**Kick-off memo: desktop CNC milling machine for coin blanks**

Our research group studies how engraved marks on coins wear. We need our own three-axis desktop milling machine to put test patterns and shallow relief on blanks. We build one, for ourselves.

**Work**
- Nickel silver blanks, 38.1 to 40 mm across and 2 mm thick, engraved to within 1.5 mm of the rim.
- The blank lies under 3 mm of cutting oil. None may reach the bench.
- Fixture, blank and oil together weigh 1 kg at most.
- A clamped blank must move sideways from under the tool holder for inspection.

**Cutting**
- Our cutters have 6 mm shanks, with 1 mm engraving tips or roughing diameters up to 6 mm. Allow 40 N of cutting force and 18,000 rpm.
- Cutters reground 4 mm short must still reach. Tool changes need 40 mm of lift above the blank.
- Feed of 6 mm/s. The tool returns to a line within 0.02 mm during an eight-hour job.
- Someone tightening the tool holder may push it backwards with 100 N.

**Place**
- 300 mm wide, 500 mm deep and 420 mm high, in every position. Cables, hoses and loose electrical units may lie beside it.
- No more than 15 kg, so that one person can move it.
- The bench has 24 V DC at 120 W, 12 V DC at 30 A, compressed air, cooling water at 0.3 bar and a computer with USB.
- An emergency stop must take the power from axes and spindle. Releasing it must restart nothing.

**Money and means**
- Materials and bought parts: 5,000 euros.
- The institute's workshop prints plastics, welds, bends sheet, grinds, turns and mills. Outside firms cast, mould, laser-cut, anodise, make circuit boards and supply standard machine parts.

**Design reasoning**

**What the cutter and the operator ask for**

Roughing sets the spindle torque: 40 N at a 3 mm radius is 0.12 N m. At 18,000 rpm that is 226 W. The largest load on the frame is the 100 N push during a tool change, not the cut. The 0.02 mm matters most, so play and heat count for more than strength.

**Move the blank, lift the spindle**

A bridge carrying the spindle over a fixed basin would keep the oil still. It would also carry a head of about 2 kg, with hoses and motor leads, in both level directions. The work weighs about 0.6 kg. I therefore move the work on an XY stage and let the spindle only rise and fall, on a column behind it.

X travels 75 mm and Y 50 mm. At the end of X, the rim of a 40 mm blank is 37.5 - 20 = 17.5 mm from the spindle axis, clear of the collet nut's 9.5 mm radius. Z runs from 5 mm below the normal working height to 50 mm above it.

**A low stage with its screws outside**

Three aluminium plates make a stack 40 mm high. Crossed-roller ways 8 mm high run between them, 100 mm long for Y and 125 mm for X. Guides with 12 mm rails would cost less, but they stand 13 mm high, and balls entering and leaving the loaded track add ripple. Set screws behind one outer rail of each axis remove the play.

Screws under the plates would need height for two nuts, each 15 mm across its flats. Mine lie beside the stage, and the blank stays 50 mm above the Y ways. The price is a twist: a 40 N cut acts up to 117 mm from the X screw, which puts 4.7 N m on the ways.

Both level axes use ground 6 x 1 mm ball screws with preloaded nuts. A 200-step motor gives 5 micrometres a full step. The cut needs 40 N x 1 mm / (2π x 0.9) = 7 N mm, and the motor holds 140 N mm. At 7 mm/s it turns at only 420 rpm. Each screw hangs in a matched bearing pair rated at 1.2 kN.

**A column from stock profile**

A milled or welded column would take money and machine time. A 60 x 60 mm aluminium profile already has slots for the Z body in front and the control box behind. Its foot is milled square, and four M8 screws hold it. With the head raised, the 100 N push acts 162 mm above the foot. The front screws, 45 mm from the rear edge, take 16.2 N m / (2 x 45 mm) = 180 N each.

The Z axis has two 12 mm rail guides with four blocks. Roller cages tend to creep downwards on an upright axis, and the guides are cheaper. The push acts 73 mm below the middle of the blocks, which stand 50 mm apart. It puts 100/4 + 100 x 73 / (2 x 50) = 98 N on the worst block.

An 8 x 2 mm ball screw lifts the head. Cut and weight need about 60 N, or 21 N mm, from a 400 N mm motor. The motor's front corner enters the carriage's plane at the top of travel, so the carriage is forked there and the upper Z plate bridges the gap.

**A belt spindle with the heat taken away**

A ready-made high-frequency spindle would take too much of the 5,000 euros. A 250 W brushless motor costs far less, but coupled directly at 18,000 rpm it gives only 250 W / 1885 rad/s = 0.13 N m by drawing full power at half its natural speed, at about twice the current. A 15 mm pulley driving a 30 mm one lets it run near 36,000 rpm, with half the torque and so about half the current.

The belt is 208 mm long on a 209.6 mm path. At 25 N per 1% stretch that gives 19 N a strand. Running torque needs 0.12 N m / 15 mm = 8 N of net pull, and the 0.2 N m peak needs 13 N. An idler on the slack strand adds wrap.

Between two bare plates the belt would lie open for 20 mm all round, and a 23 mm window would bare the spindle pulley from above. A printed guard, 1.6 mm thick, therefore slips over both plates, and the six screws of their spacers hold it. The idler stands 7.5 mm beyond the plates' straight edge, so both plates have an ear there. The guard clears the idler by 1.5 mm and the head bracket by 1.4 mm. Above the pulleys only two 3.4 mm slots stay open, for the key to the motor's screws.

Heat would move the tool. Between spindle and slide lie 70 mm of aluminium, which grow 16 micrometres for 10 K. The motor therefore hangs 69 mm to the side in a water jacket, sealed on its can by two O-rings.

The shaft is 42CrMo4, in a 6001 bearing at the nose and a 6901 above, preloaded by a 65 N wave spring. The push acts 33 mm below the nose bearing's middle: 3.3 N m on a 12 mm shaft is about 20 MPa.

**Holding a coin under oil**

The basin is acetal and weighs about 0.45 kg. The same shape in aluminium would weigh 0.86 kg and use nearly the whole 1 kg. Its rim stands 6 mm above the blank, and no screw hole breaks through the well's floor.

Blanks vary by 1.9 mm, so a plain round nest would leave play. Two undercut arcs touch the blank at the back, and a wedge-shaped toe drives it back and down. The toe covers 0.7 mm of rim on a 38.6 mm blank. On a 40 mm one it sits farther up its ramp and covers about 1.6 mm, which is 0.1 mm too much. Blanks close to 40 mm therefore take a second toe, with its lip 0.3 mm shorter. It cannot serve them all, as it would cover only about 0.1 mm of a 38.1 mm blank. One screw keeps it on the base, beside the column.

**One machine, so no tooling**

Moulds and castings make no sense for one machine. Plates, housings and brackets are milled, mostly from 6061-T6, with pocket corners rounded to suit the cutters. Spindle parts, pulleys, jacket and barbs are turned. The control box is printed in PETG, with a gabled USB window that needs no support. The belt guard is printed in PETG too, top down.

The base is aluminium, 258 x 350 x 15 mm, with 10 mm pockets underneath. It weighs about 2.3 kg; a solid steel plate of that size would weigh 10.6 kg. Ways, guides, ball screws, bearings, motors, couplings and switches are bought.

**Power, stop and loose leads**

One board behind the column carries the controller and three stepper drivers. The stop button has two contacts. One drops the drivers' relay and aborts the program. The other drops the spindle's contactor and a transistor in the drivers' supply. Limit switches open 1 mm beyond each travel, and hard stops follow at 2.5 mm.

A grip on the base holds the four stage cables, with free loops before it. Split grommets let leads go into the box with their plugs on. The water hoses leave to the left.

**Putting it together and taking it apart**

Stage, Z body, head and spindle are built separately. Each ball nut has 0.5 mm of float in its holder. Its flange is tightened last, with the axis run up to its bearings, so that the nut finds the screw's line. Dowels set stage and column on the base. For service, one M6 clamp screw frees the spindle, which lifts out upwards with its motor and belt. The belt guard goes on after the belt and the upper plate, and the spindle must never run without it.

**Check against the brief**

- Blanks of 38.1 to 40 mm: met by the nest and the sliding toe.
- Engraving to 1.5 mm from the rim: met on a 38.6 mm blank, with 0.7 mm covered; met on a 40 mm one with the second toe, which covers 1.6 - 0.3 = 1.3 mm.
- 3 mm of oil: met, as 6 mm of rim leaves 3 mm above it. Splashing is to be tested. Nothing in the model yet keeps thrown oil off the bench, so a splash guard must be added.
- 1 kg on the stage: met, about 0.6 kg.
- Inspection beside the tool holder: met with the tool lifted, 8 mm clear.
- 6 mm shanks: met, ER11 collet.
- 40 N and 18,000 rpm: met by the axes, rated at 110 N in X and Y and 280 N in Z; to be tested on the spindle, as 226 W of cutting leaves only 24 W of the motor's 250 W for belt and bearing losses. These and the belt's grip at speed must be worked out before release, and a stronger motor fitted if need be.
- Short cutters and lift: met, 5 mm down for 4 mm, which leaves 1 mm for depth of cut, and 50 mm up for 40 mm.
- Feed: met, 7 mm/s for 6 mm/s.
- 0.02 mm over eight hours: to be tested. The head's warming must be worked out first, as 10 K alone takes 16 of the 20 micrometres.
- 100 N push: met for strength. Even without the bracket, each M5 head screw takes 100 N x 61 mm / (2 x 7.5 mm) = 407 N, or 29 MPa, where class 8.8 yields at 640 MPa; deflection is to be tested.
- Space of 300 x 500 x 420 mm: met, 265 mm wide, 435 mm deep and 372 mm high at the ends of travel.
- 15 kg: met, estimated 10.5 kg.
- Supplies: met. The 24 V side is fused at 3.15 A, or 76 W of 120 W, and the spindle motor takes about 25 A of the 30 A at 12 V. Water at 0.3 bar and USB are used as they are.
- Emergency stop: to be tested before the first cut. Only the aborted program is shown to prevent a restart on release; a self-holding circuit with its own reset must be added.
- 5,000 euros: not costed; a priced parts list must come before any order. The profile column, Z rail guides, belt spindle and motors without encoders serve it.

Three more weak spots stay open. Lost steps go unnoticed without encoders; these, or regular checks on a reference point, are still needed. The ways have no bellows, and must get covers. The stage risers stand on the base's 4 mm phenolic sheet, which may settle, so tool height must be set before each job. The sheet must be cut away there and the risers made 4 mm taller.

design.py (build123d, millimetres) builds the pieces and their assembly, and ends with product, the parts list, where each made piece names the folder of its shop programs. Part 1 of 4:

FILE: design.py
"""Three-axis coin-engraving bench mill: an XY stage under a belt-driven spindle with a water-cooled motor on a Z slide."""
import math

from build123d import *


UP, DOWN, LEFT, RIGHT, FRONT, BACK = (0, 0, 1), (0, 0, -1), (-1, 0, 0), (1, 0, 0), (0, -1, 0), (0, 1, 0)
SIDES = (-1, 1)

# Metric screws: pitch, clearance hole, counterbore, socket head, socket
PITCH = {2: 0.4, 2.5: 0.45, 3: 0.5, 4: 0.7, 5: 0.8, 6: 1.0, 8: 1.25}
CLEAR = {2: 2.4, 2.5: 2.9, 3: 3.4, 4: 4.5, 5: 5.5, 6: 6.6, 8: 9}
COUNTERBORE = {2.5: 5, 3: 6, 4: 8, 5: 10, 6: 11, 8: 15}
HEAD = {2: 3.8, 2.5: 4.5, 3: 5.5, 4: 7, 5: 8.5, 6: 10, 8: 13}
KEY = {2: 1.5, 2.5: 2, 3: 2.5, 4: 3, 5: 4, 6: 5, 8: 6}
SUNK_HEAD = 2.24  # ISO 10642: head over thread diameter
LEAD_IN = 0.4  # chamfer at the mouth of a seat
POINT = 0.3  # height of a 118 degree drill point over its diameter

# Travels
X_TRAVEL, Y_TRAVEL, Z_RANGE = 75, 50, (-5, 50)  # the way below the blank is for shorter cutters
SWITCH_BEYOND, STOP_BEYOND = 1, 2.5  # limit switches and hard stops, past each end of travel

# Base plate and sheet; the origin is on the bench under the tool
BASE_X, BASE_Y, BASE_T = (-132, 126), (-78, 272), 15
BASE_POCKETS = [(x, y) for x in ((-122, -62), (62, 116)) for y in ((-68, 36), (46, 146), (156, 262))] + [((-36, 36), (-68, 90)), ((-36, 52), (206, 262))]
BASE_POCKET_DEPTH, BASE_POCKET_R = 10, 11
SHEET_X, SHEET_Y, SHEET_T = (-116, 110), (-70, 272), 4
DECK = BASE_T + SHEET_T
SHEET_SCREWS = [(-96, 220), (-46, 260)]
TOE_KEEP = (95, 210)  # the screw that keeps the second toe
GRIP_AT, GRIP_SIZE, GRIP_PITCH = (-84, 170), (26, 34, 8), 22  # cable grip
MOTOR_CABLE, SIGNAL_CABLE, PHASE_LEAD, MOTOR_WIRE = 4, 2, 4, 1.2
GRIP_SQUEEZE = 0.9  # height of the grip's slots over the cables' diameter
RISER_X, RISER_W, RISER_L, RISER_H, RISER_PITCH = 48, 22, 100, 13, 70
BOLT_SINK = {5: 5.5, 8: 9}
STAGE_DOWEL, COLUMN_DOWEL, BASE_DOWEL_DEPTH, COLUMN_DOWEL_Y = (5, 32), (5, 16), 8, 24  # they set the stage square to the column
SHEET_WINDOW, SHEET_WINDOW_R = 62, 4.25  # the column stands on the metal

# Crossed-roller ways, size 3: 18 x 8 for a pair of rails
WAY_W, WAY_H, RAIL_W, WAY_HOLE, WAY_PITCH, WAY_SINK = 18, 8, 8.3, 3.5, 25, 3.1
ROLLER_D, ROLLER_PITCH = 3, 5
END_SCREW_Y, END_SCREW_L, END_HEAD = 4.9, 5, (7.8, 2)  # the heads at the rails' ends stop the cage
WAY_IN = 24  # shoulder of the inner rails
WAY_OUT = WAY_IN + WAY_W
WAY_GAP, SHOULDER_H, PRELOAD_GAP = 1, 4, 0.5
FLOAT_HOLE, FLOAT_SINK_D = 4.8, 9  # an outer rail shifts in these under its preload screws
X_WAY_L, X_ROLLERS, Y_WAY_L, Y_ROLLERS, Y_WAY_MID = 125, 16, 100, 14, 13
APERTURE, APERTURE_R = (36, 70), 6.5

# Stage plates
STAGE_HALF, PLATE_R = 67, 3.25
BOTTOM_Z, BOTTOM_T, BOTTOM_HALF, BOTTOM_L = DECK + RISER_H, 11, 62, 104
MIDDLE_Z, MIDDLE_T, MIDDLE_Y = BOTTOM_Z + BOTTOM_T + WAY_GAP, 14, (-69, 65)
MIDDLE_SINK = 2.5
WING_X, WING_T = -118, 4
WING_SCREWS, WING_SEAM_X = [(-110, -15), (-101.5, -24.5), (-107, 53), (-97, 53)], -114.5
SPARE_HOLE, SPARE_MOUTH, SPARE_PITCH = 1.8, 3.6, 12  # a countersunk pair flanks each wing screw
TOP_Z, TOP_T, TOP_Y = MIDDLE_Z + MIDDLE_T + WAY_GAP, 13, (-68, 65)
TABLE = TOP_Z + TOP_T
INSERT_D, INSERT_DEPTH, TOP_SINK, TOP_SEAM_Y, SEAM_DEPTH = 111, 0.8, 3.2, -62.5, 0.25
TONGUE_T = 6

# Ball screw drives; sizes along a screw count from its thrust face, toward the motor
STAGE_SCREW_D, STAGE_LEAD, Z_SCREW_D, Z_LEAD = 6, 1, 8, 2
X_SCREW_L, Y_SCREW_L, Z_SCREW_L, SCREW_SOCKET = 109, 97, 110, 3  # a key in the far end holds the screw against its lock nut
STAGE_NUT_D, STAGE_NUT_L, STAGE_NUT_FLANGE, STAGE_NUT_PITCH = 11, 14.5, (23, 15, 3.5), 17  # flange: diameter, flats, thickness
Z_NUT_D, Z_NUT_L, Z_NUT_FLANGE, Z_FLANGE_PITCH = 14, 16, (27, 18, 4), 21
NUT_FLOAT = 0.5  # a nut finds its screw's axis in this play before its flange is tightened
SCREW_BEARING = (5, 14, 5)  # a matched angular-contact pair, face to face, with its preload ground in
SEAT_DEPTH, SEAT_SHOULDER_D, CROSS_WALL = 9.9, 11.4, 12.5
PAIR_TOP = 2 * SCREW_BEARING[2] - SEAT_DEPTH  # the pair stands proud, so that the cap clamps its outer rings
COLLAR_D, COLLAR_L, JOURNAL_THREAD, JOURNAL_PITCH, JOURNAL_NECK, SCREW_CHAMFER = 7.5, 1.5, (0.6, 4), 0.5, (4.2, -0.5), 0.5
TAIL_D, TAIL_END, FLAT = 4, 14, 0.5
TAIL_FLAT = (6.5, TAIL_END)
CAP_D, CAP_W, CAP_T, CAP_PITCH = 21.8, 17, 3, 18
COUPLING_D, COUPLING_Z, COUPLING_SCREWS = 12, (5.5, 23.5), (9, 20)
SHAFT_D, SHAFT_TIP, PILOT_D, PILOT_H = 5, 15, 22, 2
STAGE_STANDOFF, Z_STANDOFF = 26.5, 39  # thrust face to motor face
HOLDER_L, HOLDER_HALF, HOLDER_FOOT, TONGUE_TIP = 13, 11.5, 7, 10.5  # the block that takes a stage nut; its sizes count from the face under the nut's flange
FOOT_SCREW_X, FOOT_SCREW_PITCH = 9.75, 16
DOG_X, DOG_W, DOG_REACH, DOG_KNEE, DOG_R = -0.5, 2, 17.5, 13.3, 1.75

# Subminiature limit switches; they open when the lever's formed tip is 14.5 +-0.8 from their holes, and bottom at 12.9
SWITCH_L, SWITCH_W, SWITCH_Z, SWITCH_PITCH, SWITCH_HOLE, TERMINAL_H, TERMINAL_X = 19.8, 6.4, (-7.3, 2.9), 9.5, 2.35, 3.3, 8.1
LEVER_HINGE, LEVER_LINE, LEVER_W, LEVER_T, LEVER_SLOPE = (-8.5, -7.8), [(0, 0), (18.6, 0), (21.5, -5)], 3.6, 0.3, 12  # 2.7 of pretravel
SWITCH_RISE, SWITCH_TRIP, SWITCH_SINK = 10, 11.75, 1  # holes over the screw; dog's edge past the switch's middle as it opens; screw heads under the wall
DOG_GAP = 13.2  # from a dog to the switch's holes: 1.3 of overtravel

# Drive housings: x along the screw from the motor face, -y toward the outer wall
X_MOTOR_AT, Y_MOTOR_AT = (STAGE_HALF, -92, 52), (-91, -73, 44)
HOLDER_AT = -92  # at mid travel, in either housing
FLANGE, FLANGE_T, FLANGE_PITCH, MOTOR_WALL, BAY_HALF = 44, 3, 36, 4, 19
XH_L, XH_Y, XH_Z, XH_CEILING, XH_BAY_CEILING, XH_SLOT_Z = 135, (-22, 23), (-11, 22), 19, 14, (5.5, 14.5)
XH_SCREWS, XH_SCREW_Z, BAY_R = (-125.5, -19, -11.5), -3.5, 4.25
XH_DOWEL, XH_DOWELS, XH_DOWEL_Z = (3, 10), (-117, -15), 2
XH_WINDOW, YH_WINDOW = (12.5, 8), (12, 3.5)  # half width and top of the opening in the end wall, through which a key reaches the nut's flange
BAY_RUN_OUT, YH_NOTCH = 1.5, (6, 12.5)
X_CLIP_AT, Y_CLIP_AT, CLIP_REACH, CLIP_W, CLIP_T = -33, -130, 6.5, 7, 1  # cable clips under the housings
PORT_AT, PORT_D, PORT_SCREW = (-126.3, -2), 10, (6.5, -2.3)
PLUG_AT, PLUG_D, PLUG_PINS, PLUG_PIN_D = (-69.5, -4), 10, 5, 1.2
BUSH_AT, BUSH_SEAT_D, BUSH_D, BUSH_H, BUSH_BORE = (-19, 10), 7, 12.5, 4, 4.5
BUSH_BARB_D, BUSH_L = 7.3, 4.5
DSUB_AT, DSUB_WINDOW, DSUB_R, DSUB_PITCH, DSUB_DEPTH = (-19.3, -2.6), (29, 11), 1.7, 33.3, 10  # DA-15 cut-out
PRESS = 0.02
YH_L, YH_Y, YH_Z, YH_LEDGE = 138, (-27, 22), (-16, 10), (-62, -15.5, 4)
MOTOR_D, MOTOR_CAN, MOTOR_RING, MOTOR_CAP_D, MOTOR_L, MOTOR_SCREW_R, BOOT_D, BOOT_L = 42, 49.5, 55, 41, 65, 15, 7, 8

# Basin and fixture
BASIN_Y, BASIN_SIZE, BASIN_R = 6.5, (115, 108, 32), 2
WELL_SIZE, WELL_DEPTH, WELL_R, NOTCH_W, NOTCH_L = (78, 73), 13, 10, 40, 3.5
BASIN_SCREW, BASIN_STOP, GROOVE_D, GROOVE_H = (46.5, 44), (44.5, -53), 6.5, 27
FIXTURE_Y, FIXTURE_SIZE, FIXTURE_PITCH = 3.5, (58, 64, 8), (41, 42)
FIXTURE_Z = TABLE + BASIN_SIZE[2] - WELL_DEPTH
WORK_Z = FIXTURE_Z + FIXTURE_SIZE[2]
BLANK_Y, BLANK_D, BLANK_T, NEST_DEPTH = 5, 38.6, 2, 3
BLANK_TOP = WORK_Z - NEST_DEPTH + BLANK_T
NEST_R, NEST_BEARING, NEST_UNDERCUT, NEST_CORNER_R = 23, 40, 14, 6.5  # two undercut arcs take blanks of 38.1 to 40, at two points so many degrees off the back
PRY_X, PRY_W, PRY_DEPTH = (-27, -15), 8, 4.5
TOE_SCREW, TOE_SLOT, TOE_Z = (12.5, -23.5), (-0.3, 1.2), (WORK_Z - 4, WORK_Z + 2.5)
TOE_OUTLINE = [(14, -32), (17, -27.5), (17, -21.3), (7, -11.3)]  # right half
TOE_BEVEL, TOE_LIP, SHORT_LIP = 3.7, 0.7, 0.4  # toe and heel are 45 degree wedges, which drive the blank back and down
TOE_RECESS, TOE_RECESS_DEPTH = [(17.3, -36), (17.3, -20.6, PLATE_R), (9.7, -13, PLATE_R)], 5  # right half
RAMP_HALF, RAMP_H, INSERT_SIZE = 15.5, 3, (6, 10)  # the heel rides on a ramp in the basin's notch; the toe screws run in steel inserts
PUTTY_AT, PUTTY_SIZE = (25, 5), (13, 7, 3)

# Column: 60 x 60 profile, slot 8
COLUMN_W, COLUMN_H, COLUMN_FRONT, SLOT_X, COLUMN_CORE_D, COLUMN_VOID = 60, 299, 126, 15, 6.8, 18
COLUMN_Y = COLUMN_FRONT + COLUMN_W / 2
SLOT = [(4.1, 0), (4.1, 2.2), (8.25, 2.2), (8.25, 4.6), (3.9, 9)]  # half width, depth

# Z axis
Z_FACE, Z_PLATE_T, Z_PLATE_HALF, Z_PLATE_Z = 70, 8, 48, (155, 265, 322)
UPPER_SCREWS, WITNESS_LINES, WITNESS_DEPTH = [(42, 314), (34, 272.5)], (277.5, 288.5, 300.5, 312.5), 0.2
LOWER_SCREWS, HEAD_SCREW_X, HEAD_DOWEL, HEAD_DOWEL_X = [(30, 161), (30, 179)], 16, (4, 24), 28
CARRIAGE_FORK, CARRIAGE_FORK_R, DOG_PIN = (26, 255), 6.5, (44.5, 3, 24)
CARRIAGE_BACK = Z_FACE + 2 * Z_PLATE_T
Z_RAIL_X, Z_RAIL_Z, Z_RAIL_L, Z_RAIL_W, Z_RAIL_H, Z_RAIL_PITCH, Z_RAIL_SINK = 30, 225, 150, 12, 8, 25, 4.5  # MGN12
BLOCK_SIZE, BLOCK_H, BLOCK_PITCH, BLOCK_THREAD, BLOCK_SINK, BLOCK_Z = (27, 34.7, 10), 13, (20, 15), 3.5, 5, (175, 225)  # MGN12C
Z_SEAT = CARRIAGE_BACK + BLOCK_H
Z_SCREW_Y, Z_MOTOR_Z = 109, 326
Z_THRUST = Z_MOTOR_Z - Z_STANDOFF
Z_BODY_HALF, Z_BODY_Z, Z_CHANNEL_HALF, Z_BODY_WALL, Z_BODY_R, Z_EDGE_H = 42, (148, 316), 21, 6, 4.25, 1.5
Z_LEDGE_H, Z_STOP_X = 2, 9  # the ledge lies against the column's side; a screw's head in the channel is the lower hard stop
Z_BODY_BOLTS = (163, 303)
Z_SWITCH_Y = Z_FACE + Z_PLATE_T + DOG_PIN[2] + DOG_GAP
Z_NUT_Z, Z_BRACKET_H, Z_BRACKET_BACK, Z_NUT_PITCH = 200, 20, [(14, 4), (8.5, 9.5)], 11
Z_MOUNT_T, Z_MOUNT_SCREWS, Z_MOUNT_OUTLINE = 6, (34, 8), [(10, -27), (27, -10, 5.5), (Z_BODY_HALF, -10), (Z_BODY_HALF, 17), (20, 17, 5.5), (10, 27)]
Z_PAD_D, Z_RING_D = 8, 27
NEMA, NEMA_CORNER, NEMA_PITCH, NEMA_BELL, NEMA_L, NEMA_TURN = 42.3, 3, 31, 9, 40, 45  # NEMA 17

# Head
CLAMP_HALF, CLAMP_FRONT, CLAMP_Z, CLAMP_T, CLAMP_SLIT, CLAMP_SCREW_Y = 34, -36, 188, 15, 1, -30.5
CLAMP_TOP = CLAMP_Z + CLAMP_T
RACK_X, RACK_FRONT, RACK_R, RACK_ROOT_R, RACK_HOLE_D, RACK_DEPTH = 64, 30, 12, 6.5, 6.2, 11
RACK_HOLES = [(x, y) for x in (44, 55) for y in (42, 52, 62)]
BRACKET_W, BRACKET_LEG, BRACKET_T, BRACKET_RIB, BRACKET_TIP, BRACKET_R, BRACKET_BOLTS = 41, 44, 6, 3.5, 10, 4.25, (26, 29)
BRACKET_BLEND, BRACKET_KNEE_R = 1.5, 3
WASHER_T = 1.6

# Spindle; heights count from the underside of its housing
SPINDLE_Z, SPINDLE_D, SPINDLE_L, SPINDLE_BORE, SPINDLE_PCD = 153, 36, 60, 21, 30
NOSE_BEARING, TOP_BEARING = (12, 28, 8), (12, 24, 6)  # 6001 and 6901, shielded, clearance C3
BEARING_FIT = 0.01  # interference of the nose bearing's rings, and play of the top bearing's
WAVE_SPRING = (19, 23.8, 1.6)  # lifts the top bearing's outer ring, which preloads both bearings
SHIELD_D, SHIELD_HUB_D, SHIELD_T, SHIELD_H, TOP_SEAT, SPACER_D = 27.5, 16, 2, 3, 51.5, 15.5
NOSE_D, NOSE_Z, NOSE_PITCH, NOSE_THREAD_L, NOSE_FLATS, NOSE_FLAT_Z = 14, -19.5, 0.75, 7.5, 12, (-8.5, -2.5)
ER_MOUTH, ER_ANGLE, ER_BORE, ER_DEPTH = 11, 8, 7.5, 17  # ER11 seat
TAIL_THREAD, TAIL_PITCH, PULLEY_SEAT_D, SHAFT_TOP = (58.6, 64.3), 1, 10, 77.5
PULLEY_FLAT_Z = (64.5, 69.5)
COLLET_NUT_D, COLLET_NUT_Z = 19, (-26, -13)
CUTTER_SHANK, CUTTER_D, CUTTER_CONE, CUTTER_TOP, CUTTER_TIP_Z = 6, 1, (-46, -40), -9, BLANK_TOP

BELT_PLATE_Z, BELT_PLATE_T, BELT_PLATE_X, BELT_PLATE_SIZE, POST_H = SPINDLE_Z + SPINDLE_L, 2, -38, (131, 53), 20
UPPER_BELT_Z = BELT_PLATE_Z + BELT_PLATE_T + POST_H
POST_Y, POST_X, END_POST_X = 22, 37, 60.5
POSTS = [(BELT_PLATE_X + s * POST_X, t * POST_Y) for s in SIDES for t in SIDES] + [(BELT_PLATE_X + s * END_POST_X, 0) for s in SIDES]
PINS = [(BELT_PLATE_X, s * POST_Y) for s in SIDES]
PIN_Z, PIN_NUT_Z, BINDING_Z, CORD_TURN = (201, 257), (210.6, 206.6, 200.8, 241.5), ((203.2, 206.6), (243.9, 249)), 1.7
MOTOR_X, MOTOR_HOLES, TENSION_SLOT = -69, 25, 5
SPINDLE_WINDOW, MOTOR_WINDOW, KEY_SLOT_L = 23, (25, 18), 12
GUARD_GAP, GUARD_T, GUARD_LAP, IDLER_EAR_D = 0.5, 1.6, 1, 26  # the guard laps the lower plate's edge; both plates have an ear by the idler
BELT_Z, BELT_W, BELT_T = 223.2, 6, 0.8  # a 208 belt on the 209.6 path is stretched 0.8%: 19 N a strand
IDLER_BEARING = (9, 24, 7)  # a 609 on the rear pin bears on the back of the slack strand
SLEEVE_D, SLEEVE_BORE, SLEEVE_SHORT, IDLER_WASHER = 12, 3.1, 0.2, (3.2, 12, 1)  # the washer clamps the inner ring, which stands proud of the sleeve
CROWN = 0.15  # of both tracks, which centres the belt
PULLEY_D, PULLEY_FLANGE_D, PULLEY_HUB_D, PULLEY_L, PULLEY_TRACK, PULLEY_SCREW_Z = 30, 37, 28, 13.7, (5.2, 12.7), 2.4
PINION_D, PINION_FLANGE_D, PINION_Z, PINION_L, PINION_TRACK, PINION_SCREW_Z, FLANGE_RIM = 15, 17, 216, 15, (6.5, 14), 3.5, 1
BLDC_D, BLDC_L, BLDC_BELL, BLDC_SHAFT = 36, 70, 13, 18
BELL_SCREW_ANGLE, BELL_SCREW_Z, BELL_SCREW_SINK, BELL_THREAD = 125, 64, 2.2, 5
JACKET_Z, JACKET_D, JACKET_L = 156, 54, 52
JACKET_BORE, CHAMBER_D, CHAMBER, GLAND_D, GLAND_W, GLAND_Z, CORD = 36.2, 40, (7.5, 41.5), 39.2, 2.5, (3, 43.5), 2
JACKET_SCREWS, JACKET_SCREW_Z = (60, 120), 49  # angles and height of the set screws that lock it on the can, above the seals
BARBS = [(180, 36.5), (225, 12)]  # angle, height on the jacket
BARB_D, BARB_L, BARB_RIDGE_D, BARB_RIDGES, BARB_START = 8, 42.5, 9, (27.5, 33.5, 39.5), 20
BARB_M, BARB_PITCH, BARB_THREAD, BARB_NECK_D, BARB_SHOULDER, BARB_SEAT_D = 6, 0.75, 4, 5, 6.4, 8.5  # M6 x 0.75
BARB_THROAT, BARB_BORE, BARB_STEP = 3.4, 5.1, 9
BARB_CORD, BARB_GLAND_D, BARB_GLAND_W = 1, 6.6, 1.4  # an O-ring seals on the neck
PORT_LEAD, PORT_LEAD_ANGLE, PORT_EDGE_R = 0.9, 20, 0.2  # lead-in to ISO 3601-2 for that ring, which goes in with silicone grease
BARB_COLLAR_D = 6.4  # reaches through the lead-in and keeps the ring in the straight bore
HOSE_D, HOSE_AT, HOSE_L, TIES = 12, 12.5, 31, (16.5, 25)

# Controls, behind the column: x across, y upward, z away from the column
BOX_Z, BOX_SIZE, BOX_WALL, BOX_FLOOR, BOX_R = 190, (60, 220, 42), 2.4, 3, 4
BOX_BOLTS, LID_SCREWS, BOSS_D, PILOT_HOLE = (-94, 94), (25.5, 105.5), 7, 2.3
BOARD_SIZE, BOARD_Y, BOARD_Z = (52, 160, 1.6), -2, 8
BOARD_HOLES = [(s * 21.5, y) for s in SIDES for y in (-75.5, 30.5, 75.5)]
SOCKETS = {"24 V": (9, -74), "contactor": (-9, -74), "spindle": (16, -63.5), "stop": (-18, -29), "X motor": (0, -11), "Y motor": (17, -11),
           "Z motor": (-17, -11), "X limits": (-12, 73), "Y limits": (-1.5, 73), "Z limits": (9, 73)}
USB_Y, USB_WINDOW = 44.5, (15, 11, 12.5)  # width, height, middle over the floor
GROMMETS, SIDE_GROMMETS = {"Y motor": 16.5, "X motor": 5.5, "signals": -5.5, "stop": -16.5}, {"Z motor": 30, "Z limits": 66}  # x in the bottom wall, y in the right wall
GROMMET_Z, GROMMET_THROAT = 36.7, 7.2  # the split grommets snap into notches in the rim, so that each lead is laid in with its plug
GROMMET_D, GROMMET_BORE, JACK_AT = 8, 5, (-92, 25)
STOP_AT, STOP_BOX, STOP_GLAND_L, MUSHROOM_D = (-235, -170), (68, 68, 52), 16, 40  # on the bench, by the operator's left hand
CONTACTOR_AT, CONTACTOR_SIZE, CONTACTOR_TAB, BLADE_L = (10, 226), (28, 26, 28), (14, 8, 1.5), 11  # its screw is at the origin
SUPPLY_PLUG_AT, HOSE_PLUGS, COUPLER_FLATS = (10, 325), [(-350, 110), (-200, 290)], 17  # leads to the spindle supply and the pump
ESC_AT, ESC_TURN, ESC_SIZE, ESC_FAN = (-186, 128), 50, (50, 54, 14), (36, 20)


# ---------------------------------------------------------------- features

def span(half, middle=0):
    return middle - half, middle + half


def grid(pitch_x, pitch_y, middle=(0, 0)):
    return [(middle[0] + s * pitch_x / 2, middle[1] + t * pitch_y / 2) for s in SIDES for t in SIDES]


def row(length, pitch, middle=0):
    """Places of the holes along a rail."""
    count = round(length / pitch)
    return [middle + (k - (count - 1) / 2) * pitch for k in range(count)]


def polar(radius, angle):
    return radius * math.cos(math.radians(angle)), radius * math.sin(math.radians(angle))


def seat(point, way=UP):
    """The place of a screw whose head faces that way."""
    return Plane(point, z_dir=way).location


def slab(x, y, z, r=0, mode=Mode.ADD, on=Plane.XY):
    """A rectangle x by y, with corners of radius r, extruded from z[0] to z[1]."""
    with BuildSketch(on.offset(z[0])) as outline:
        with Locations(((x[0] + x[1]) / 2, (y[0] + y[1]) / 2)):
            if r:
                RectangleRounded(x[1] - x[0], y[1] - y[0], r)
            else:
                Rectangle(x[1] - x[0], y[1] - y[0])
    extrude(outline.sketch, amount=z[1] - z[0], dir=on.z_dir, mode=mode)


def pocket(x, y, z, r=0, on=Plane.XY):
    slab(x, y, z, r, Mode.SUBTRACT, on)


def saw_slit(x, y, z):
    pocket(x, y, z)


def prism(corners, z, mode=Mode.ADD, on=Plane.XY):
    """A polygon extruded from z[0] to z[1]; a corner's third number rounds it."""
    with BuildSketch(on.offset(z[0])) as outline:
        Polygon(*[c[:2] for c in corners], align=None)
        for c in corners:
            if len(c) == 3:
                fillet(outline.vertices().sort_by_distance((*c[:2], 0))[0], c[2])
    extrude(outline.sketch, amount=z[1] - z[0], dir=on.z_dir, mode=mode)


def disc(d, z, at=((0, 0),), mode=Mode.ADD, on=Plane.XY):
    with BuildSketch(on.offset(z[0])) as outline:
        with Locations(*at):
            Circle(d / 2)
    extrude(outline.sketch, amount=z[1] - z[0], dir=on.z_dir, mode=mode)


def hexagon(flats, z, mode=Mode.ADD):
    with BuildSketch(Plane.XY.offset(z[0])) as outline:
        RegularPolygon(flats / 2, 6, major_radius=False)
    extrude(outline.sketch, amount=z[1] - z[0], mode=mode)


def turned(profile, mode=Mode.ADD):
    """A closed profile of (diameter, z), revolved about z."""
    with BuildSketch(Plane.XZ) as half:
        Polygon(*[(d / 2, z) for d, z in profile], align=None)
    return revolve(half.sketch, Axis.Z, mode=mode)


def holes(steps, points, face=UP):
    """Holes of (diameter, depth) steps, at points of a face that looks that way."""
    profile = [(0, 0), *[(d, -depth) for d, depth in steps]]
    cutter = turned(profile + ([(0, profile[-1][1])] if steps[-1][0] else []), Mode.PRIVATE)
    with Locations(*[seat(p, face) for p in points]):
        add(cutter, mode=Mode.SUBTRACT)


def through(d, depth):
    return [(d, 0), (d, depth)]


def blind(d, depth):
    return [(d, 0), (d, depth), (0, depth + POINT * d)]


def tapped(m, depth):
    core, drilled = m - PITCH[m], depth + 3 * PITCH[m]
    return [(m, 0), (m, depth), (core, depth), (core, drilled), (0, drilled + POINT * core)]


def counterbored(m, sink, depth, d=None):
    return [(COUNTERBORE[m], 0), (COUNTERBORE[m], sink), (d or CLEAR[m], sink), (d or CLEAR[m], depth)]


def countersunk(m, depth, sink=0):
    """Takes an ISO 10642 head, whose top lies sink under the face."""
    mouth = math.ceil(SUNK_HEAD * m * 10) / 10
    rim = sink - (mouth - SUNK_HEAD * m) / 2 if sink else 0
    mouth = mouth if sink else SUNK_HEAD * m
    return [(mouth, 0)] * bool(sink) + [(mouth, rim), (CLEAR[m], rim + (mouth - CLEAR[m]) / 2), (CLEAR[m], depth)]


def floating(sink, depth):
    return [(FLOAT_SINK_D, 0), (FLOAT_SINK_D, sink), (FLOAT_HOLE, sink), (FLOAT_HOLE, depth)]


def dowel_seat(d, depth, fit=-PRESS):
    """A reamed hole for a dowel that goes in so deep; it is tight unless fit gives it play."""
    return blind(d + fit, depth + 1)


def led_in(steps, width=LEAD_IN):
    """The same hole with a chamfer at its mouth."""
    d = steps[0][0]
    return [(d + 2 * width, 0), (d, width), *steps[1:]]


def set_screw_hole(depth, thread=9):
    return [(CLEAR[3], 0), (CLEAR[3], depth - thread), (3, depth - thread), (3, depth)]


def v_line(across, z, depth, ends, on=Plane.YZ):
    """A 90 degree line square to an upright plane, cut into a face at height z."""
    prism([(across - depth, z), (across, z - depth), (across + depth, z)], ends, Mode.SUBTRACT, on)


def crown(d, ends):
    """Barrels a belt track, turned to d, so that it falls by CROWN to both ends."""
    r, (z0, z1) = d / 2, ends
    with BuildSketch(Plane.XZ) as waste:
        with BuildLine():
            ThreePointArc((r - CROWN, z0), (r, (z0 + z1) / 2), (r - CROWN, z1))
            Polyline((r - CROWN, z1), (d, z1), (d, z0), (r - CROWN, z0))
        make_face()
    revolve(waste.sketch, Axis.Z, mode=Mode.SUBTRACT)


def mirrored(half):
    """An outline from its right half."""
    return half + [(-x, *rest) for x, *rest in reversed(half)]


def bearing_seat(thrust, wall):
    """The seat of a screw's bearing pair and the threads of its cap, in the thrust face."""
    way, d = tuple(thrust.z_dir), SCREW_BEARING[1]
    holes(led_in([(d, 0), (d, SEAT_DEPTH), (SEAT_SHOULDER_D, SEAT_DEPTH), (SEAT_SHOULDER_D, wall)], 0.3), [thrust.origin], way)
    holes(tapped(2, 6), [thrust.from_local_coords((s * CAP_PITCH / 2, 0, 0)) for s in SIDES], way)


def switch_places(middle, travel, dog):
    """Where an axis's two limit switches sit, about the middle of the travel of a dog of that width."""
    return [middle + s * ((travel + dog) / 2 + SWITCH_BEYOND - SWITCH_TRIP) for s in SIDES]


def holder_sweep(travel):
    """The length of a housing that a nut holder passes between its hard stops."""
    return span((travel + HOLDER_L) / 2 + STOP_BEYOND, HOLDER_AT + HOLDER_L / 2)


def switch_holes(places):
    return [p + s * SWITCH_PITCH / 2 for p in places for s in SIDES]


# ---------------------------------------------------------------- places that follow from the sizes

STAGE_BOLTS = grid(2 * RISER_X, RISER_PITCH, (0, Y_WAY_MID))
COLUMN_BOLTS = grid(2 * SLOT_X, 2 * SLOT_X, (0, COLUMN_Y))
STAGE_DOWELS, COLUMN_DOWELS = [(s * RISER_X, Y_WAY_MID) for s in SIDES], [(0, COLUMN_Y + s * COLUMN_DOWEL_Y) for s in SIDES]
GRIP_SCREWS = [(GRIP_AT[0], GRIP_AT[1] + s * GRIP_PITCH / 2) for s in SIDES]
X_PRELOAD, Y_PRELOAD = row(X_WAY_L - WAY_PITCH, WAY_PITCH), row(Y_WAY_L - WAY_PITCH, WAY_PITCH, Y_WAY_MID)
Y_INNER_HOLES, Y_OUTER_HOLES = ([(s * x, y) for s in SIDES for y in row(Y_WAY_L, WAY_PITCH, Y_WAY_MID)] for x in (WAY_IN + WAY_HOLE, WAY_OUT - WAY_HOLE))
X_INNER_HOLES, X_OUTER_HOLES = ([(x, s * y) for s in SIDES for x in row(X_WAY_L, WAY_PITCH)] for y in (WAY_IN + WAY_HOLE, WAY_OUT - WAY_HOLE))
LAND_HALF, RELIEF_HALF = WAY_IN + WAY_H, WAY_IN + WAY_W / 2
X_TONGUE, Y_TONGUE = span(HOLDER_L / 2, X_MOTOR_AT[0] + HOLDER_AT + HOLDER_L / 2), span(HOLDER_L / 2, Y_MOTOR_AT[1] - HOLDER_AT - HOLDER_L / 2)
X_NUT_HOLES = [(X_TONGUE[0] + FOOT_SCREW_X, X_MOTOR_AT[1] + s * FOOT_SCREW_PITCH / 2) for s in SIDES]
Y_NUT_HOLES = [(Y_MOTOR_AT[0] + s * FOOT_SCREW_PITCH / 2, Y_TONGUE[1] - FOOT_SCREW_X) for s in SIDES]
X_SWITCHES, Y_SWITCHES = (switch_places(HOLDER_AT + DOG_X, travel, DOG_W) for travel in (X_TRAVEL, Y_TRAVEL))
Z_SWITCHES = switch_places(Z_NUT_Z + sum(Z_RANGE) / 2, Z_RANGE[1] - Z_RANGE[0], DOG_PIN[1])
SWITCH_Y = SWITCH_W / 2 - BAY_HALF
X_CLIP, Y_CLIP = (X_CLIP_AT, SWITCH_Y + CLIP_REACH, XH_Z[0]), (Y_CLIP_AT, SWITCH_Y - CLIP_REACH, YH_Z[0])
HOUSING_THRUST = Plane((-STAGE_STANDOFF, 0, 0), x_dir=BACK, z_dir=RIGHT)
FLANGE_HOLES = grid(FLANGE_PITCH, FLANGE_PITCH)
PORT_SCREWS = [(PORT_AT[0] + s * PORT_SCREW[0], XH_Y[0], PORT_AT[1] + PORT_SCREW[1]) for s in SIDES]
NUT_BAY, YH_BAY = holder_sweep(X_TRAVEL), (holder_sweep(Y_TRAVEL)[0] - STAGE_NUT_FLANGE[2], holder_sweep(Y_TRAVEL)[1])  # their ends are the hard stops
XH_SLOT_X = (NUT_BAY[0] - BAY_RUN_OUT, NUT_BAY[1] + BAY_RUN_OUT)
XH_WALL, XH_BACK_WALL, YH_WALL = -BAY_HALF - XH_Y[0], XH_Y[1] - BAY_HALF, -BAY_HALF - YH_Y[0]
BASIN_SCREWS = [(s * BASIN_SCREW[0], BASIN_Y + BASIN_SCREW[1]) for s in SIDES]
STOP_SCREW = (BASIN_STOP[0], BASIN_Y + BASIN_STOP[1])
FIXTURE_SCREWS = grid(*FIXTURE_PITCH, (0, BLANK_Y))
TOE_SCREWS = [(s * TOE_SCREW[0], TOE_SCREW[1]) for s in SIDES]
TOE_R, TOE_HEEL, RAMP_Y = BLANK_D / 2 - TOE_LIP, TOE_OUTLINE[0][1], BASIN_Y - WELL_SIZE[1] / 2
RAMP_TOP = TOE_Z[0] + TOE_BEVEL - (RAMP_Y - TOE_HEEL) + RAMP_H
NEST_OFFSET = polar(NEST_R - BLANK_D / 2, NEST_BEARING)  # of each arc's centre from the blank's: forward, across
NEST_FLARE = math.tan(math.radians(NEST_UNDERCUT))
Z_FLANGE_Z = Z_NUT_Z - Z_BRACKET_H / 2
Z_CHANNEL_TOP = Z_NUT_Z + Z_BRACKET_H / 2 + Z_RANGE[1] + STOP_BEYOND  # the upper hard stop
Z_STOP = (Z_STOP_X, Z_FLANGE_Z - Z_NUT_FLANGE[2] + Z_RANGE[0] - STOP_BEYOND - HEAD[4] / 2)
Z_RAIL_HOLES = [(s * Z_RAIL_X, z) for s in SIDES for z in row(Z_RAIL_L, Z_RAIL_PITCH, Z_RAIL_Z)]
BLOCKS = [(s * Z_RAIL_X, z) for s in SIDES for z in BLOCK_Z]
BLOCK_HOLES = [p for block in BLOCKS for p in grid(*BLOCK_PITCH, block)]
UPPER_HOLES, LOWER_HOLES = ([(s * x, z) for x, z in screws for s in SIDES] for screws in (UPPER_SCREWS, LOWER_SCREWS))
Z_NUT_HOLES = [(0, Z_NUT_Z + s * Z_NUT_PITCH / 2) for s in SIDES]
Z_BOLTS = [(s * SLOT_X, z) for s in SIDES for z in Z_BODY_BOLTS]
Z_MOUNT_HOLES = grid(2 * Z_MOUNT_SCREWS[0], 1.5 * Z_MOUNT_SCREWS[1], (0, Z_MOUNT_SCREWS[1] / 2))
NEMA_HOLES = [polar(NEMA_PITCH / math.sqrt(2), 45 + NEMA_TURN + 90 * k) for k in range(4)]
HEAD_HOLES, HEAD_DOWELS = ([(s * x, CLAMP_Z + CLAMP_T / 2) for s in SIDES] for x in (HEAD_SCREW_X, HEAD_DOWEL_X))
BRACKET_HOLE = (0, CLAMP_TOP + BRACKET_BOLTS[1])
SPINDLE_HOLES = [polar(SPINDLE_PCD / 2, 45 + 90 * k) for k in range(4)]
BOX_HOLES = [(s * SLOT_X, y) for s in SIDES for y in BOX_BOLTS]
LID_HOLES = grid(2 * LID_SCREWS[0], 2 * LID_SCREWS[1])
SINK = {3: 3.3, 4: 4.4, 5: 5.4}  # depth of a counterbore that hides its head


def at_height(points, z):
    return [(x, y, z) for x, y in points]


def on_slide(points, z):
    """Points (x, height) of the Z slide, in a plate that lies flat with its lower edge on y = 0."""
    return [(x, height - Z_PLATE_Z[0], z) for x, height in points]


# ---------------------------------------------------------------- base

def make_base_plate():
    with BuildPart() as part:
        slab(BASE_X, BASE_Y, (0, BASE_T))
        for x, y in BASE_POCKETS:
            pocket(x, y, (0, BASE_POCKET_DEPTH), BASE_POCKET_R)
        holes(counterbored(5, BOLT_SINK[5], BASE_T), at_height(STAGE_BOLTS, 0), DOWN)
        holes(counterbored(8, BOLT_SINK[8], BASE_T), at_height(COLUMN_BOLTS, 0), DOWN)
        holes(tapped(4, 9.5), at_height(SHEET_SCREWS + GRIP_SCREWS, BASE_T))
        holes(through(4, BASE_T - BASE_POCKET_DEPTH), at_height([CONTACTOR_AT, TOE_KEEP], BASE_T))
        holes(dowel_seat(STAGE_DOWEL[0], BASE_DOWEL_DEPTH), at_height(STAGE_DOWELS + COLUMN_DOWELS, BASE_T))
    return part.part


def make_base_sheet():
    with BuildPart() as part:
        slab(SHEET_X, SHEET_Y, (0, SHEET_T))
        pocket(span(SHEET_WINDOW / 2), span(SHEET_WINDOW / 2, COLUMN_Y), (0, SHEET_T), SHEET_WINDOW_R)
        holes(through(CLEAR[5], SHEET_T), at_height(STAGE_BOLTS + STAGE_DOWELS, SHEET_T))
        holes(through(CLEAR[4], SHEET_T), at_height([*GRIP_SCREWS, CONTACTOR_AT, TOE_KEEP], SHEET_T))
        holes(countersunk(4, SHEET_T), at_height(SHEET_SCREWS, SHEET_T))
    return part.part


def make_cable_grip():
    w, length, h = GRIP_SIZE
    with BuildPart() as part:
        slab(span(w / 2), span(length / 2), (0, h), 2)
        pocket(span(w), (-6.6, 2), (0, GRIP_SQUEEZE * MOTOR_CABLE))  # two motor cables
        pocket(span(w), (2, 6.6), (0, GRIP_SQUEEZE * SIGNAL_CABLE))  # two limit cables
        holes(countersunk(4, h), [(0, s * GRIP_PITCH / 2, h) for s in SIDES])
    return part.part


def make_stage_riser():
    with BuildPart() as part:
        slab(span(RISER_W / 2), span(RISER_L / 2), (0, RISER_H))
        holes(through(CLEAR[5], RISER_H), [(0, s * RISER_PITCH / 2, RISER_H) for s in SIDES])
        holes(through(STAGE_DOWEL[0] + PRESS, RISER_H), [(0, 0, RISER_H)])
    return part.part


# ---------------------------------------------------------------- XY stage

def make_bottom_plate():
    land, tongue_t = BOTTOM_T + WAY_GAP, Y_MOTOR_AT[2] - HOLDER_FOOT - BOTTOM_Z
    y, tongue, tip = span(BOTTOM_L / 2, Y_WAY_MID), Y_TONGUE, Y_MOTOR_AT[0] - TONGUE_TIP
    with BuildPart() as part:
        prism([(-BOTTOM_HALF, y[0]), (BOTTOM_HALF, y[0]), (BOTTOM_HALF, y[1]), (-BOTTOM_HALF, y[1]), (-BOTTOM_HALF, tongue[1], APERTURE_R), (tip, tongue[1]),
               (tip, tongue[0]), (-BOTTOM_HALF, tongue[0], APERTURE_R)], (0, tongue_t))
        slab(span(BOTTOM_HALF), y, (0, BOTTOM_T))
        slab(span(LAND_HALF), y, (0, land))
        slab(span(WAY_IN), span(Y_WAY_L / 2, Y_WAY_MID), (0, land + SHOULDER_H))
        pocket(span(APERTURE[0] / 2), span(APERTURE[1] / 2, Y_WAY_MID), (0, land + SHOULDER_H), APERTURE_R)
        holes(tapped(3, 6.5), at_height(Y_INNER_HOLES, land))
        holes(through(5, BOTTOM_T), at_height(STAGE_BOLTS, BOTTOM_T))
        holes(through(STAGE_DOWEL[0] + PRESS, BOTTOM_T), at_height(STAGE_DOWELS, BOTTOM_T))
        holes(through(CLEAR[2.5], tongue_t), at_height(Y_NUT_HOLES, tongue_t))
    return part.part


def make_middle_plate():
    land = MIDDLE_T + WAY_GAP
    ridge = land + SHOULDER_H
    with BuildPart() as part:
        slab(span(STAGE_HALF), MIDDLE_Y, (0, MIDDLE_T))
        slab((WING_X, -STAGE_HALF), MIDDLE_Y, (MIDDLE_T - WING_T, MIDDLE_T))
        slab(span(STAGE_HALF), span(LAND_HALF), (0, land))
        slab(span(STAGE_HALF), span(WAY_IN), (0, ridge))
        pocket((-WAY_OUT, WAY_OUT + PRELOAD_GAP), MIDDLE_Y, (0, WAY_H))
        pocket(span(RELIEF_HALF), MIDDLE_Y, (0, WAY_H + WAY_GAP))
        pocket(span(APERTURE[1] / 2 - 5), span(APERTURE[0] / 2), (0, ridge), APERTURE_R)
        holes(tapped(3, 7.1), at_height(X_INNER_HOLES, land))
        holes(floating(ridge - MIDDLE_T + MIDDLE_SINK, ridge - WAY_H), at_height(Y_OUTER_HOLES, ridge))
        holes(countersunk(3, WING_T), at_height(WING_SCREWS, MIDDLE_T))
        holes(led_in(through(SPARE_HOLE, WING_T), (SPARE_MOUTH - SPARE_HOLE) / 2), [(x, y + s * SPARE_PITCH / 2, MIDDLE_T) for x, y in WING_SCREWS for s in SIDES])
        v_line(WING_SEAM_X, MIDDLE_T, SEAM_DEPTH, (-MIDDLE_Y[1], -MIDDLE_Y[0]), Plane.XZ)
        holes(set_screw_hole(STAGE_HALF - WAY_OUT - PRELOAD_GAP), [(STAGE_HALF, y, WAY_H / 2) for y in Y_PRELOAD], RIGHT)
        holes(tapped(4, 8), [(X_MOTOR_AT[0] + x, MIDDLE_Y[0], X_MOTOR_AT[2] + XH_SCREW_Z - MIDDLE_Z) for x in XH_SCREWS], FRONT)
        holes(dowel_seat(XH_DOWEL[0], XH_DOWEL[1] - XH_BACK_WALL), [(X_MOTOR_AT[0] + x, MIDDLE_Y[0], X_MOTOR_AT[2] + XH_DOWEL_Z - MIDDLE_Z) for x in XH_DOWELS], FRONT)
    return part.part


def make_top_plate():
    tongue, tip = X_TONGUE, X_MOTOR_AT[1] - TONGUE_TIP
    with BuildPart() as part:
        prism([(-STAGE_HALF, TOP_Y[0]), (tongue[0], TOP_Y[0], PLATE_R), (tongue[0], tip), (tongue[1], tip), (tongue[1], TOP_Y[0], PLATE_R), (STAGE_HALF, TOP_Y[0]),
               (STAGE_HALF, TOP_Y[1]), (-STAGE_HALF, TOP_Y[1])], (0, TONGUE_T))
        slab(span(STAGE_HALF), TOP_Y, (0, TOP_T))
        pocket(span(STAGE_HALF), (-WAY_OUT, WAY_OUT + PRELOAD_GAP), (0, WAY_H))
        pocket(span(STAGE_HALF), span(RELIEF_HALF), (0, WAY_H + WAY_GAP))
        disc(INSERT_D, (TOP_T - INSERT_DEPTH, TOP_T), [(0, BASIN_Y)], Mode.SUBTRACT)
        v_line(TOP_SEAM_Y, TOP_T, SEAM_DEPTH, span(STAGE_HALF))
        holes(floating(TOP_SINK, TOP_T - WAY_H), at_height(X_OUTER_HOLES, TOP_T))
        holes(through(5, TOP_T), at_height(BASIN_SCREWS, TOP_T))
        holes(tapped(3, 7), [(*STOP_SCREW, TOP_T)])
        holes(through(2.5, TONGUE_T), at_height(X_NUT_HOLES, TONGUE_T))
        holes(set_screw_hole(TOP_Y[1] - WAY_OUT - PRELOAD_GAP), [(x, TOP_Y[1], WAY_H / 2) for x in X_PRELOAD], BACK)
    return part.part


def motor_wall_holes():
    holes(led_in(through(PILOT_D + PRESS, MOTOR_WALL)), [(0, 0, 0)], RIGHT)
    holes(tapped(3, MOTOR_WALL + 1), [(0, y, z) for y, z in FLANGE_HOLES], RIGHT)

def make_x_housing():
    front = XH_Y[0]
    with BuildPart() as part:
        slab((-XH_L, 0), XH_Y, XH_Z)
        slab((-MOTOR_WALL, 0), XH_Y, span(FLANGE / 2))
        pocket(NUT_BAY, span(BAY_HALF), (XH_Z[0], XH_CEILING), PLATE_R)
        pocket((XH_SLOT_X[0], X_SWITCHES[0]), (-BAY_HALF, -HOLDER_HALF), (XH_Z[0], XH_CEILING), PLATE_R)  # room for the left switch's corner
        pocket((-XH_L, X_SWITCHES[0]), (-BAY_HALF, XH_WINDOW[0]), (XH_Z[0], XH_WINDOW[1]))
        pocket((-STAGE_STANDOFF, -MOTOR_WALL), span(BAY_HALF), (XH_Z[0], XH_BAY_CEILING), BAY_R)
        pocket(XH_SLOT_X, XH_SLOT_Z, (-XH_Y[1], PLATE_R - BAY_HALF), PLATE_R, Plane.XZ)  # the top plate's tongue runs here
        pocket(span(DSUB_WINDOW[0] / 2, DSUB_AT[0]), span(DSUB_WINDOW[1] / 2, DSUB_AT[1]), (-front - DSUB_DEPTH, -front), DSUB_R, Plane.XZ)
        bearing_seat(HOUSING_THRUST, CROSS_WALL)
        motor_wall_holes()
        holes(blind(2.4, 5), [(DSUB_AT[0] + s * DSUB_PITCH / 2, front, DSUB_AT[1]) for s in SIDES], FRONT)
        holes(through(PORT_D, XH_WALL), [(PORT_AT[0], front, PORT_AT[1])], FRONT)
        holes(through(PLUG_D, XH_WALL), [(PLUG_AT[0], front, PLUG_AT[1])], FRONT)
        holes(through(BUSH_SEAT_D, XH_WALL), [(BUSH_AT[0], front, BUSH_AT[1])], FRONT)
        holes(through(2, XH_WALL), PORT_SCREWS, FRONT)
        holes(countersunk(2, XH_WALL, SWITCH_SINK), [(x, front, SWITCH_RISE) for x in switch_holes(X_SWITCHES)], FRONT)
        holes(through(CLEAR[4], XH_BACK_WALL), [(x, XH_Y[1], XH_SCREW_Z) for x in XH_SCREWS], BACK)
        holes(through(XH_DOWEL[0] + PRESS, XH_BACK_WALL), [(x, XH_Y[1], XH_DOWEL_Z) for x in XH_DOWELS], BACK)
        holes(tapped(3, 5.5), [X_CLIP], DOWN)
    return part.part


def make_y_housing():
    (x0, x1), open_side = YH_BAY, YH_Y[1] + 10
    ledge_x, ledge_y, ledge_z = YH_LEDGE[0], YH_LEDGE[1], (YH_LEDGE[2], YH_Z[1])
    *in_solid, over_window = [(Y_MOTOR_AT[1] - y, x - Y_MOTOR_AT[0], YH_Z[1]) for x, y in WING_SCREWS]
    with BuildPart() as part:
        slab((-YH_L, 0), YH_Y, YH_Z)
        slab((-MOTOR_WALL, 0), span(FLANGE / 2), span(FLANGE / 2))
        pocket(YH_BAY, (-BAY_HALF, open_side), (YH_Z[0], ledge_z[0]), PLATE_R)
        prism([(x0, open_side), (x0, -BAY_HALF, PLATE_R), (ledge_x, -BAY_HALF, PLATE_R), (ledge_x, ledge_y), (x1, ledge_y, PLATE_R), (x1, open_side)], ledge_z, Mode.SUBTRACT)
        pocket((-YH_L, x0), span(YH_WINDOW[0]), (YH_Z[0], YH_WINDOW[1]))
        pocket((HOLDER_AT, x1 + YH_NOTCH[1]), span(YH_NOTCH[0]), (YH_Z[0], YH_NOTCH[0]), PLATE_R)  # the screw's tail comes in from below here
        pocket((-STAGE_STANDOFF, -MOTOR_WALL), span(BAY_HALF - 3), YH_Z, BAY_R)
        bearing_seat(HOUSING_THRUST, CROSS_WALL + PLATE_R)
        motor_wall_holes()
        holes(tapped(3, 5), in_solid)
        holes(through(3, YH_Z[1] - YH_WINDOW[1]), [over_window])
        holes(countersunk(2, YH_WALL), [(x, YH_Y[0], -SWITCH_RISE) for x in switch_holes(Y_SWITCHES)], FRONT)
        holes(tapped(3, 5.5), [Y_CLIP], DOWN)
    return part.part


PLUG_PROFILE = [(0, 0), (PLUG_D - 0.6, 0), (PLUG_D + 2 * PRESS, -0.3), (PLUG_D + 2 * PRESS, 0.3 - XH_WALL), (PLUG_D - 0.6, -XH_WALL), (0, -XH_WALL)]
BUSH_PROFILE = [(BUSH_BORE, BUSH_H), (BUSH_D - 2, BUSH_H), (BUSH_D, BUSH_H - 1), (BUSH_D, 0), (BUSH_SEAT_D + 4 * PRESS, 0), (BUSH_SEAT_D + 4 * PRESS, -XH_WALL),
                (BUSH_BARB_D, -XH_WALL), (BUSH_SEAT_D - 0.9, -BUSH_L), (BUSH_BORE, -BUSH_L)]


def make_housing_plug():
    with BuildPart() as part:
        turned(PLUG_PROFILE)
        holes(blind(PLUG_PIN_D, 1.5), [(0, s * PLUG_PINS / 2, 0) for s in SIDES])
    return part.part


def make_housing_bush():
    with BuildPart() as part:
        turned(BUSH_PROFILE)
    return part.part


def make_bearing_cap():
    with BuildPart() as part:
        disc(CAP_D, (0, CAP_T))
        slab(span(CAP_D), span(CAP_W / 2), (0, CAP_T), mode=Mode.INTERSECT)
        holes(through(SEAT_SHOULDER_D, CAP_T), [(0, 0, CAP_T)])
        holes(through(2.2, CAP_T), [(s * CAP_PITCH / 2, 0, CAP_T) for s in SIDES])
    return part.part


def nut_holder(up):
    """The screw lies along x and the nut's flange on x = 0; the dog is cranked round that flange, and faces the switches above (up = 1) or below."""
    (x0, x1), crank = span(DOG_W / 2, DOG_X), DOG_KNEE - HOLDER_HALF
    slab((0, HOLDER_L), span(HOLDER_HALF), span(HOLDER_FOOT))
    prism([(0, 0), (0, -DOG_KNEE - x0, DOG_R), (x0, -DOG_KNEE), (x0, -DOG_REACH), (x1, -DOG_REACH), (x1, -DOG_KNEE, DOG_R), (x1 + crank, -HOLDER_HALF, DOG_R), (HOLDER_L, -HOLDER_HALF), (HOLDER_L, 0)],
          sorted((-up * HOLDER_FOOT, up * (SWITCH_RISE - DOG_GAP))))
    holes(led_in(through(STAGE_NUT_D + NUT_FLOAT, HOLDER_L), 0.3), [(0, 0, 0)], LEFT)
    holes(tapped(3, 5.25), [(0, s * STAGE_NUT_PITCH / 2, 0) for s in SIDES], LEFT)


def make_x_nut_holder():
    with BuildPart() as part:
        nut_holder(1)
        holes(through(CLEAR[2.5], 2 * HOLDER_FOOT), [(FOOT_SCREW_X, s * FOOT_SCREW_PITCH / 2, HOLDER_FOOT) for s in SIDES])
    return part.part


def make_y_nut_holder():
    with BuildPart() as part:
        nut_holder(-1)
        holes(tapped(2.5, 6), [(FOOT_SCREW_X, s * FOOT_SCREW_PITCH / 2, -HOLDER_FOOT) for s in SIDES], DOWN)
    return part.part


# ---------------------------------------------------------------- basin and fixture

def heel_ramp():
    """The 45 degree face in the basin's notch, with the round ends that a chamfer mill leaves."""
    y, top = RAMP_Y - BASIN_Y, RAMP_TOP - TABLE
    prism([(y - RAMP_H, top), (y, top - RAMP_H), (y, top)], span(RAMP_HALF), Mode.SUBTRACT, Plane.YZ)
    end = turned([(0, top - RAMP_H), (2 * RAMP_H, top), (0, top)], Mode.PRIVATE)
    with Locations(*[(s * RAMP_HALF, y, 0) for s in SIDES]):
        add(end, mode=Mode.SUBTRACT)


def make_basin():
    w, length, h = BASIN_SIZE
    floor, well_front = h - WELL_DEPTH, -WELL_SIZE[1] / 2
    with BuildPart() as part:
        slab(span(w / 2), span(length / 2), (0, h), BASIN_R)
        chamfer(part.edges().group_by(Axis.Z)[-1], 1)
        pocket(span(WELL_SIZE[0] / 2), span(WELL_SIZE[1] / 2), (floor, h), WELL_R)
        pocket(span(NOTCH_W / 2), (well_front - NOTCH_L, 0), (RAMP_TOP - TABLE, h), 5.5)
        heel_ramp()
        pocket(span(GROOVE_D / 2, BASIN_STOP[0]), (-length, BASIN_STOP[1] + HEAD[3] / 2), (0, GROOVE_H), GROOVE_D / 2 - 0.05)
        holes(countersunk(5, h), [(x, y - BASIN_Y, h) for x, y in BASIN_SCREWS])
        holes(tapped(4, 10), [(x, y - BASIN_Y, floor) for x, y in FIXTURE_SCREWS])
        holes(tapped(INSERT_SIZE[0], INSERT_SIZE[1] + 1.5), [(x, y - BASIN_Y, floor) for x, y in TOE_SCREWS])
    return part.part


def nest_mouth():
    """Two arcs whose centres are crossed over, and their rounded meetings."""
    radius, middle = NEST_R - (NEST_DEPTH - BLANK_T) * NEST_FLARE, BLANK_Y - NEST_OFFSET[0]
    x = NEST_OFFSET[1] * NEST_CORNER_R / (radius - NEST_CORNER_R)
    y = math.sqrt(radius ** 2 - (NEST_OFFSET[1] + x) ** 2)
    ends = [(x, middle + y), (x, middle - y), (-x, middle - y), (-x, middle + y)]
    with BuildSketch(Plane.XY.offset(FIXTURE_SIZE[2])) as outline:
        with BuildLine():
            for start, end, r in zip(ends, ends[1:] + ends[:1], (radius, NEST_CORNER_R) * 2):
                RadiusArc(start, end, r)
        make_face()
    return outline.sketch


def nest_undercut():
    extrude(nest_mouth(), amount=-NEST_DEPTH, taper=-NEST_UNDERCUT, mode=Mode.SUBTRACT)


def make_fixture_plate():
    w, length, h = FIXTURE_SIZE
    with BuildPart() as part:
        slab(span(w / 2), span(length / 2, FIXTURE_Y), (0, h))
        extrude(nest_mouth(), amount=-NEST_DEPTH, mode=Mode.SUBTRACT)
        nest_undercut()
        pocket(PRY_X, span(PRY_W / 2, BLANK_Y), (h - PRY_DEPTH, h), PLATE_R)
        prism(mirrored(TOE_RECESS), (h - TOE_RECESS_DEPTH, h), Mode.SUBTRACT)
        holes(countersunk(4, h), at_height(FIXTURE_SCREWS, h))
        holes(through(CLEAR[4], h - TOE_RECESS_DEPTH), at_height(TOE_SCREWS, h - TOE_RECESS_DEPTH))
    return part.part


def toe_wedges():
    prism([(TOE_HEEL, 0), (TOE_HEEL + TOE_BEVEL, 0), (TOE_HEEL, TOE_BEVEL)], span(BLANK_D / 2), Mode.SUBTRACT, Plane.YZ)
    toe = turned([(0, 0), (2 * (TOE_R + TOE_BEVEL), 0), (2 * TOE_R, TOE_BEVEL), (0, TOE_BEVEL)], Mode.PRIVATE)
    with Locations((0, BLANK_Y, 0)):
        add(toe, mode=Mode.SUBTRACT)


def make_toe_clamp(lip=TOE_LIP):
    t = TOE_Z[1] - TOE_Z[0]
    with BuildPart() as part:
        prism(mirrored(TOE_OUTLINE), (0, t))
        disc(2 * (BLANK_D / 2 - lip), (0, t), [(0, BLANK_Y)], Mode.SUBTRACT)
        toe_wedges()
        with BuildSketch():  # it settles on blanks of any size
            with Locations(*[(x, y + sum(TOE_SLOT) / 2) for x, y in TOE_SCREWS]):
                SlotCenterToCenter(TOE_SLOT[1] - TOE_SLOT[0], CLEAR[4], rotation=90)
        extrude(amount=t, mode=Mode.SUBTRACT)
    return part.part


def make_second_toe():
    """For blanks close to 40."""
    return make_toe_clamp(SHORT_LIP)


def coin_blank():
    with BuildPart() as part:
        disc(BLANK_D, (0, BLANK_T))
    return part.part


def putty():
    with BuildPart() as part:
        with BuildSketch():
            Ellipse(PUTTY_SIZE[0] / 2, PUTTY_SIZE[1] / 2)
        with BuildSketch(Plane.XY.offset(PUTTY_SIZE[2])):
            Ellipse(PUTTY_SIZE[0] / 3, PUTTY_SIZE[1] / 4)
        loft()
    return part.part


# ---------------------------------------------------------------- column and Z axis

def column_outline():
    half, corner = COLUMN_W / 2, 1
    notch = [(-w, depth) for w, depth in SLOT] + list(reversed(SLOT))
    side = [(corner - half, -half), *[(s * SLOT_X + w, depth - half) for s in SIDES for w, depth in notch], (half - corner, -half)]
    return [p for c, s in ((1, 0), (0, 1), (-1, 0), (0, -1)) for p in [(c * x - s * y, s * x + c * y) for x, y in side]]


def column_void():
    """The cross-shaped hollow between the four cores."""
    arm = [(COLUMN_VOID, -8), (COLUMN_VOID, 8), (12, 8), (8, 12)]
    return [p for c, s in ((1, 0), (0, 1), (-1, 0), (0, -1)) for p in [(c * x - s * y, s * x + c * y) for x, y in arm]]


def make_column():
    cores = grid(2 * SLOT_X, 2 * SLOT_X)
    with BuildPart() as part:
        prism(column_outline(), (0, COLUMN_H))
        prism(column_void(), (0, COLUMN_H), Mode.SUBTRACT)
        disc(COLUMN_CORE_D, (0, COLUMN_H), cores, Mode.SUBTRACT)
        holes(through(8, 24), at_height(cores, 0), DOWN)
        holes(dowel_seat(COLUMN_DOWEL[0], COLUMN_DOWEL[1] - BASE_DOWEL_DEPTH, PRESS), [(x, y - COLUMN_Y, 0) for x, y in COLUMN_DOWELS], DOWN)
    return part.part
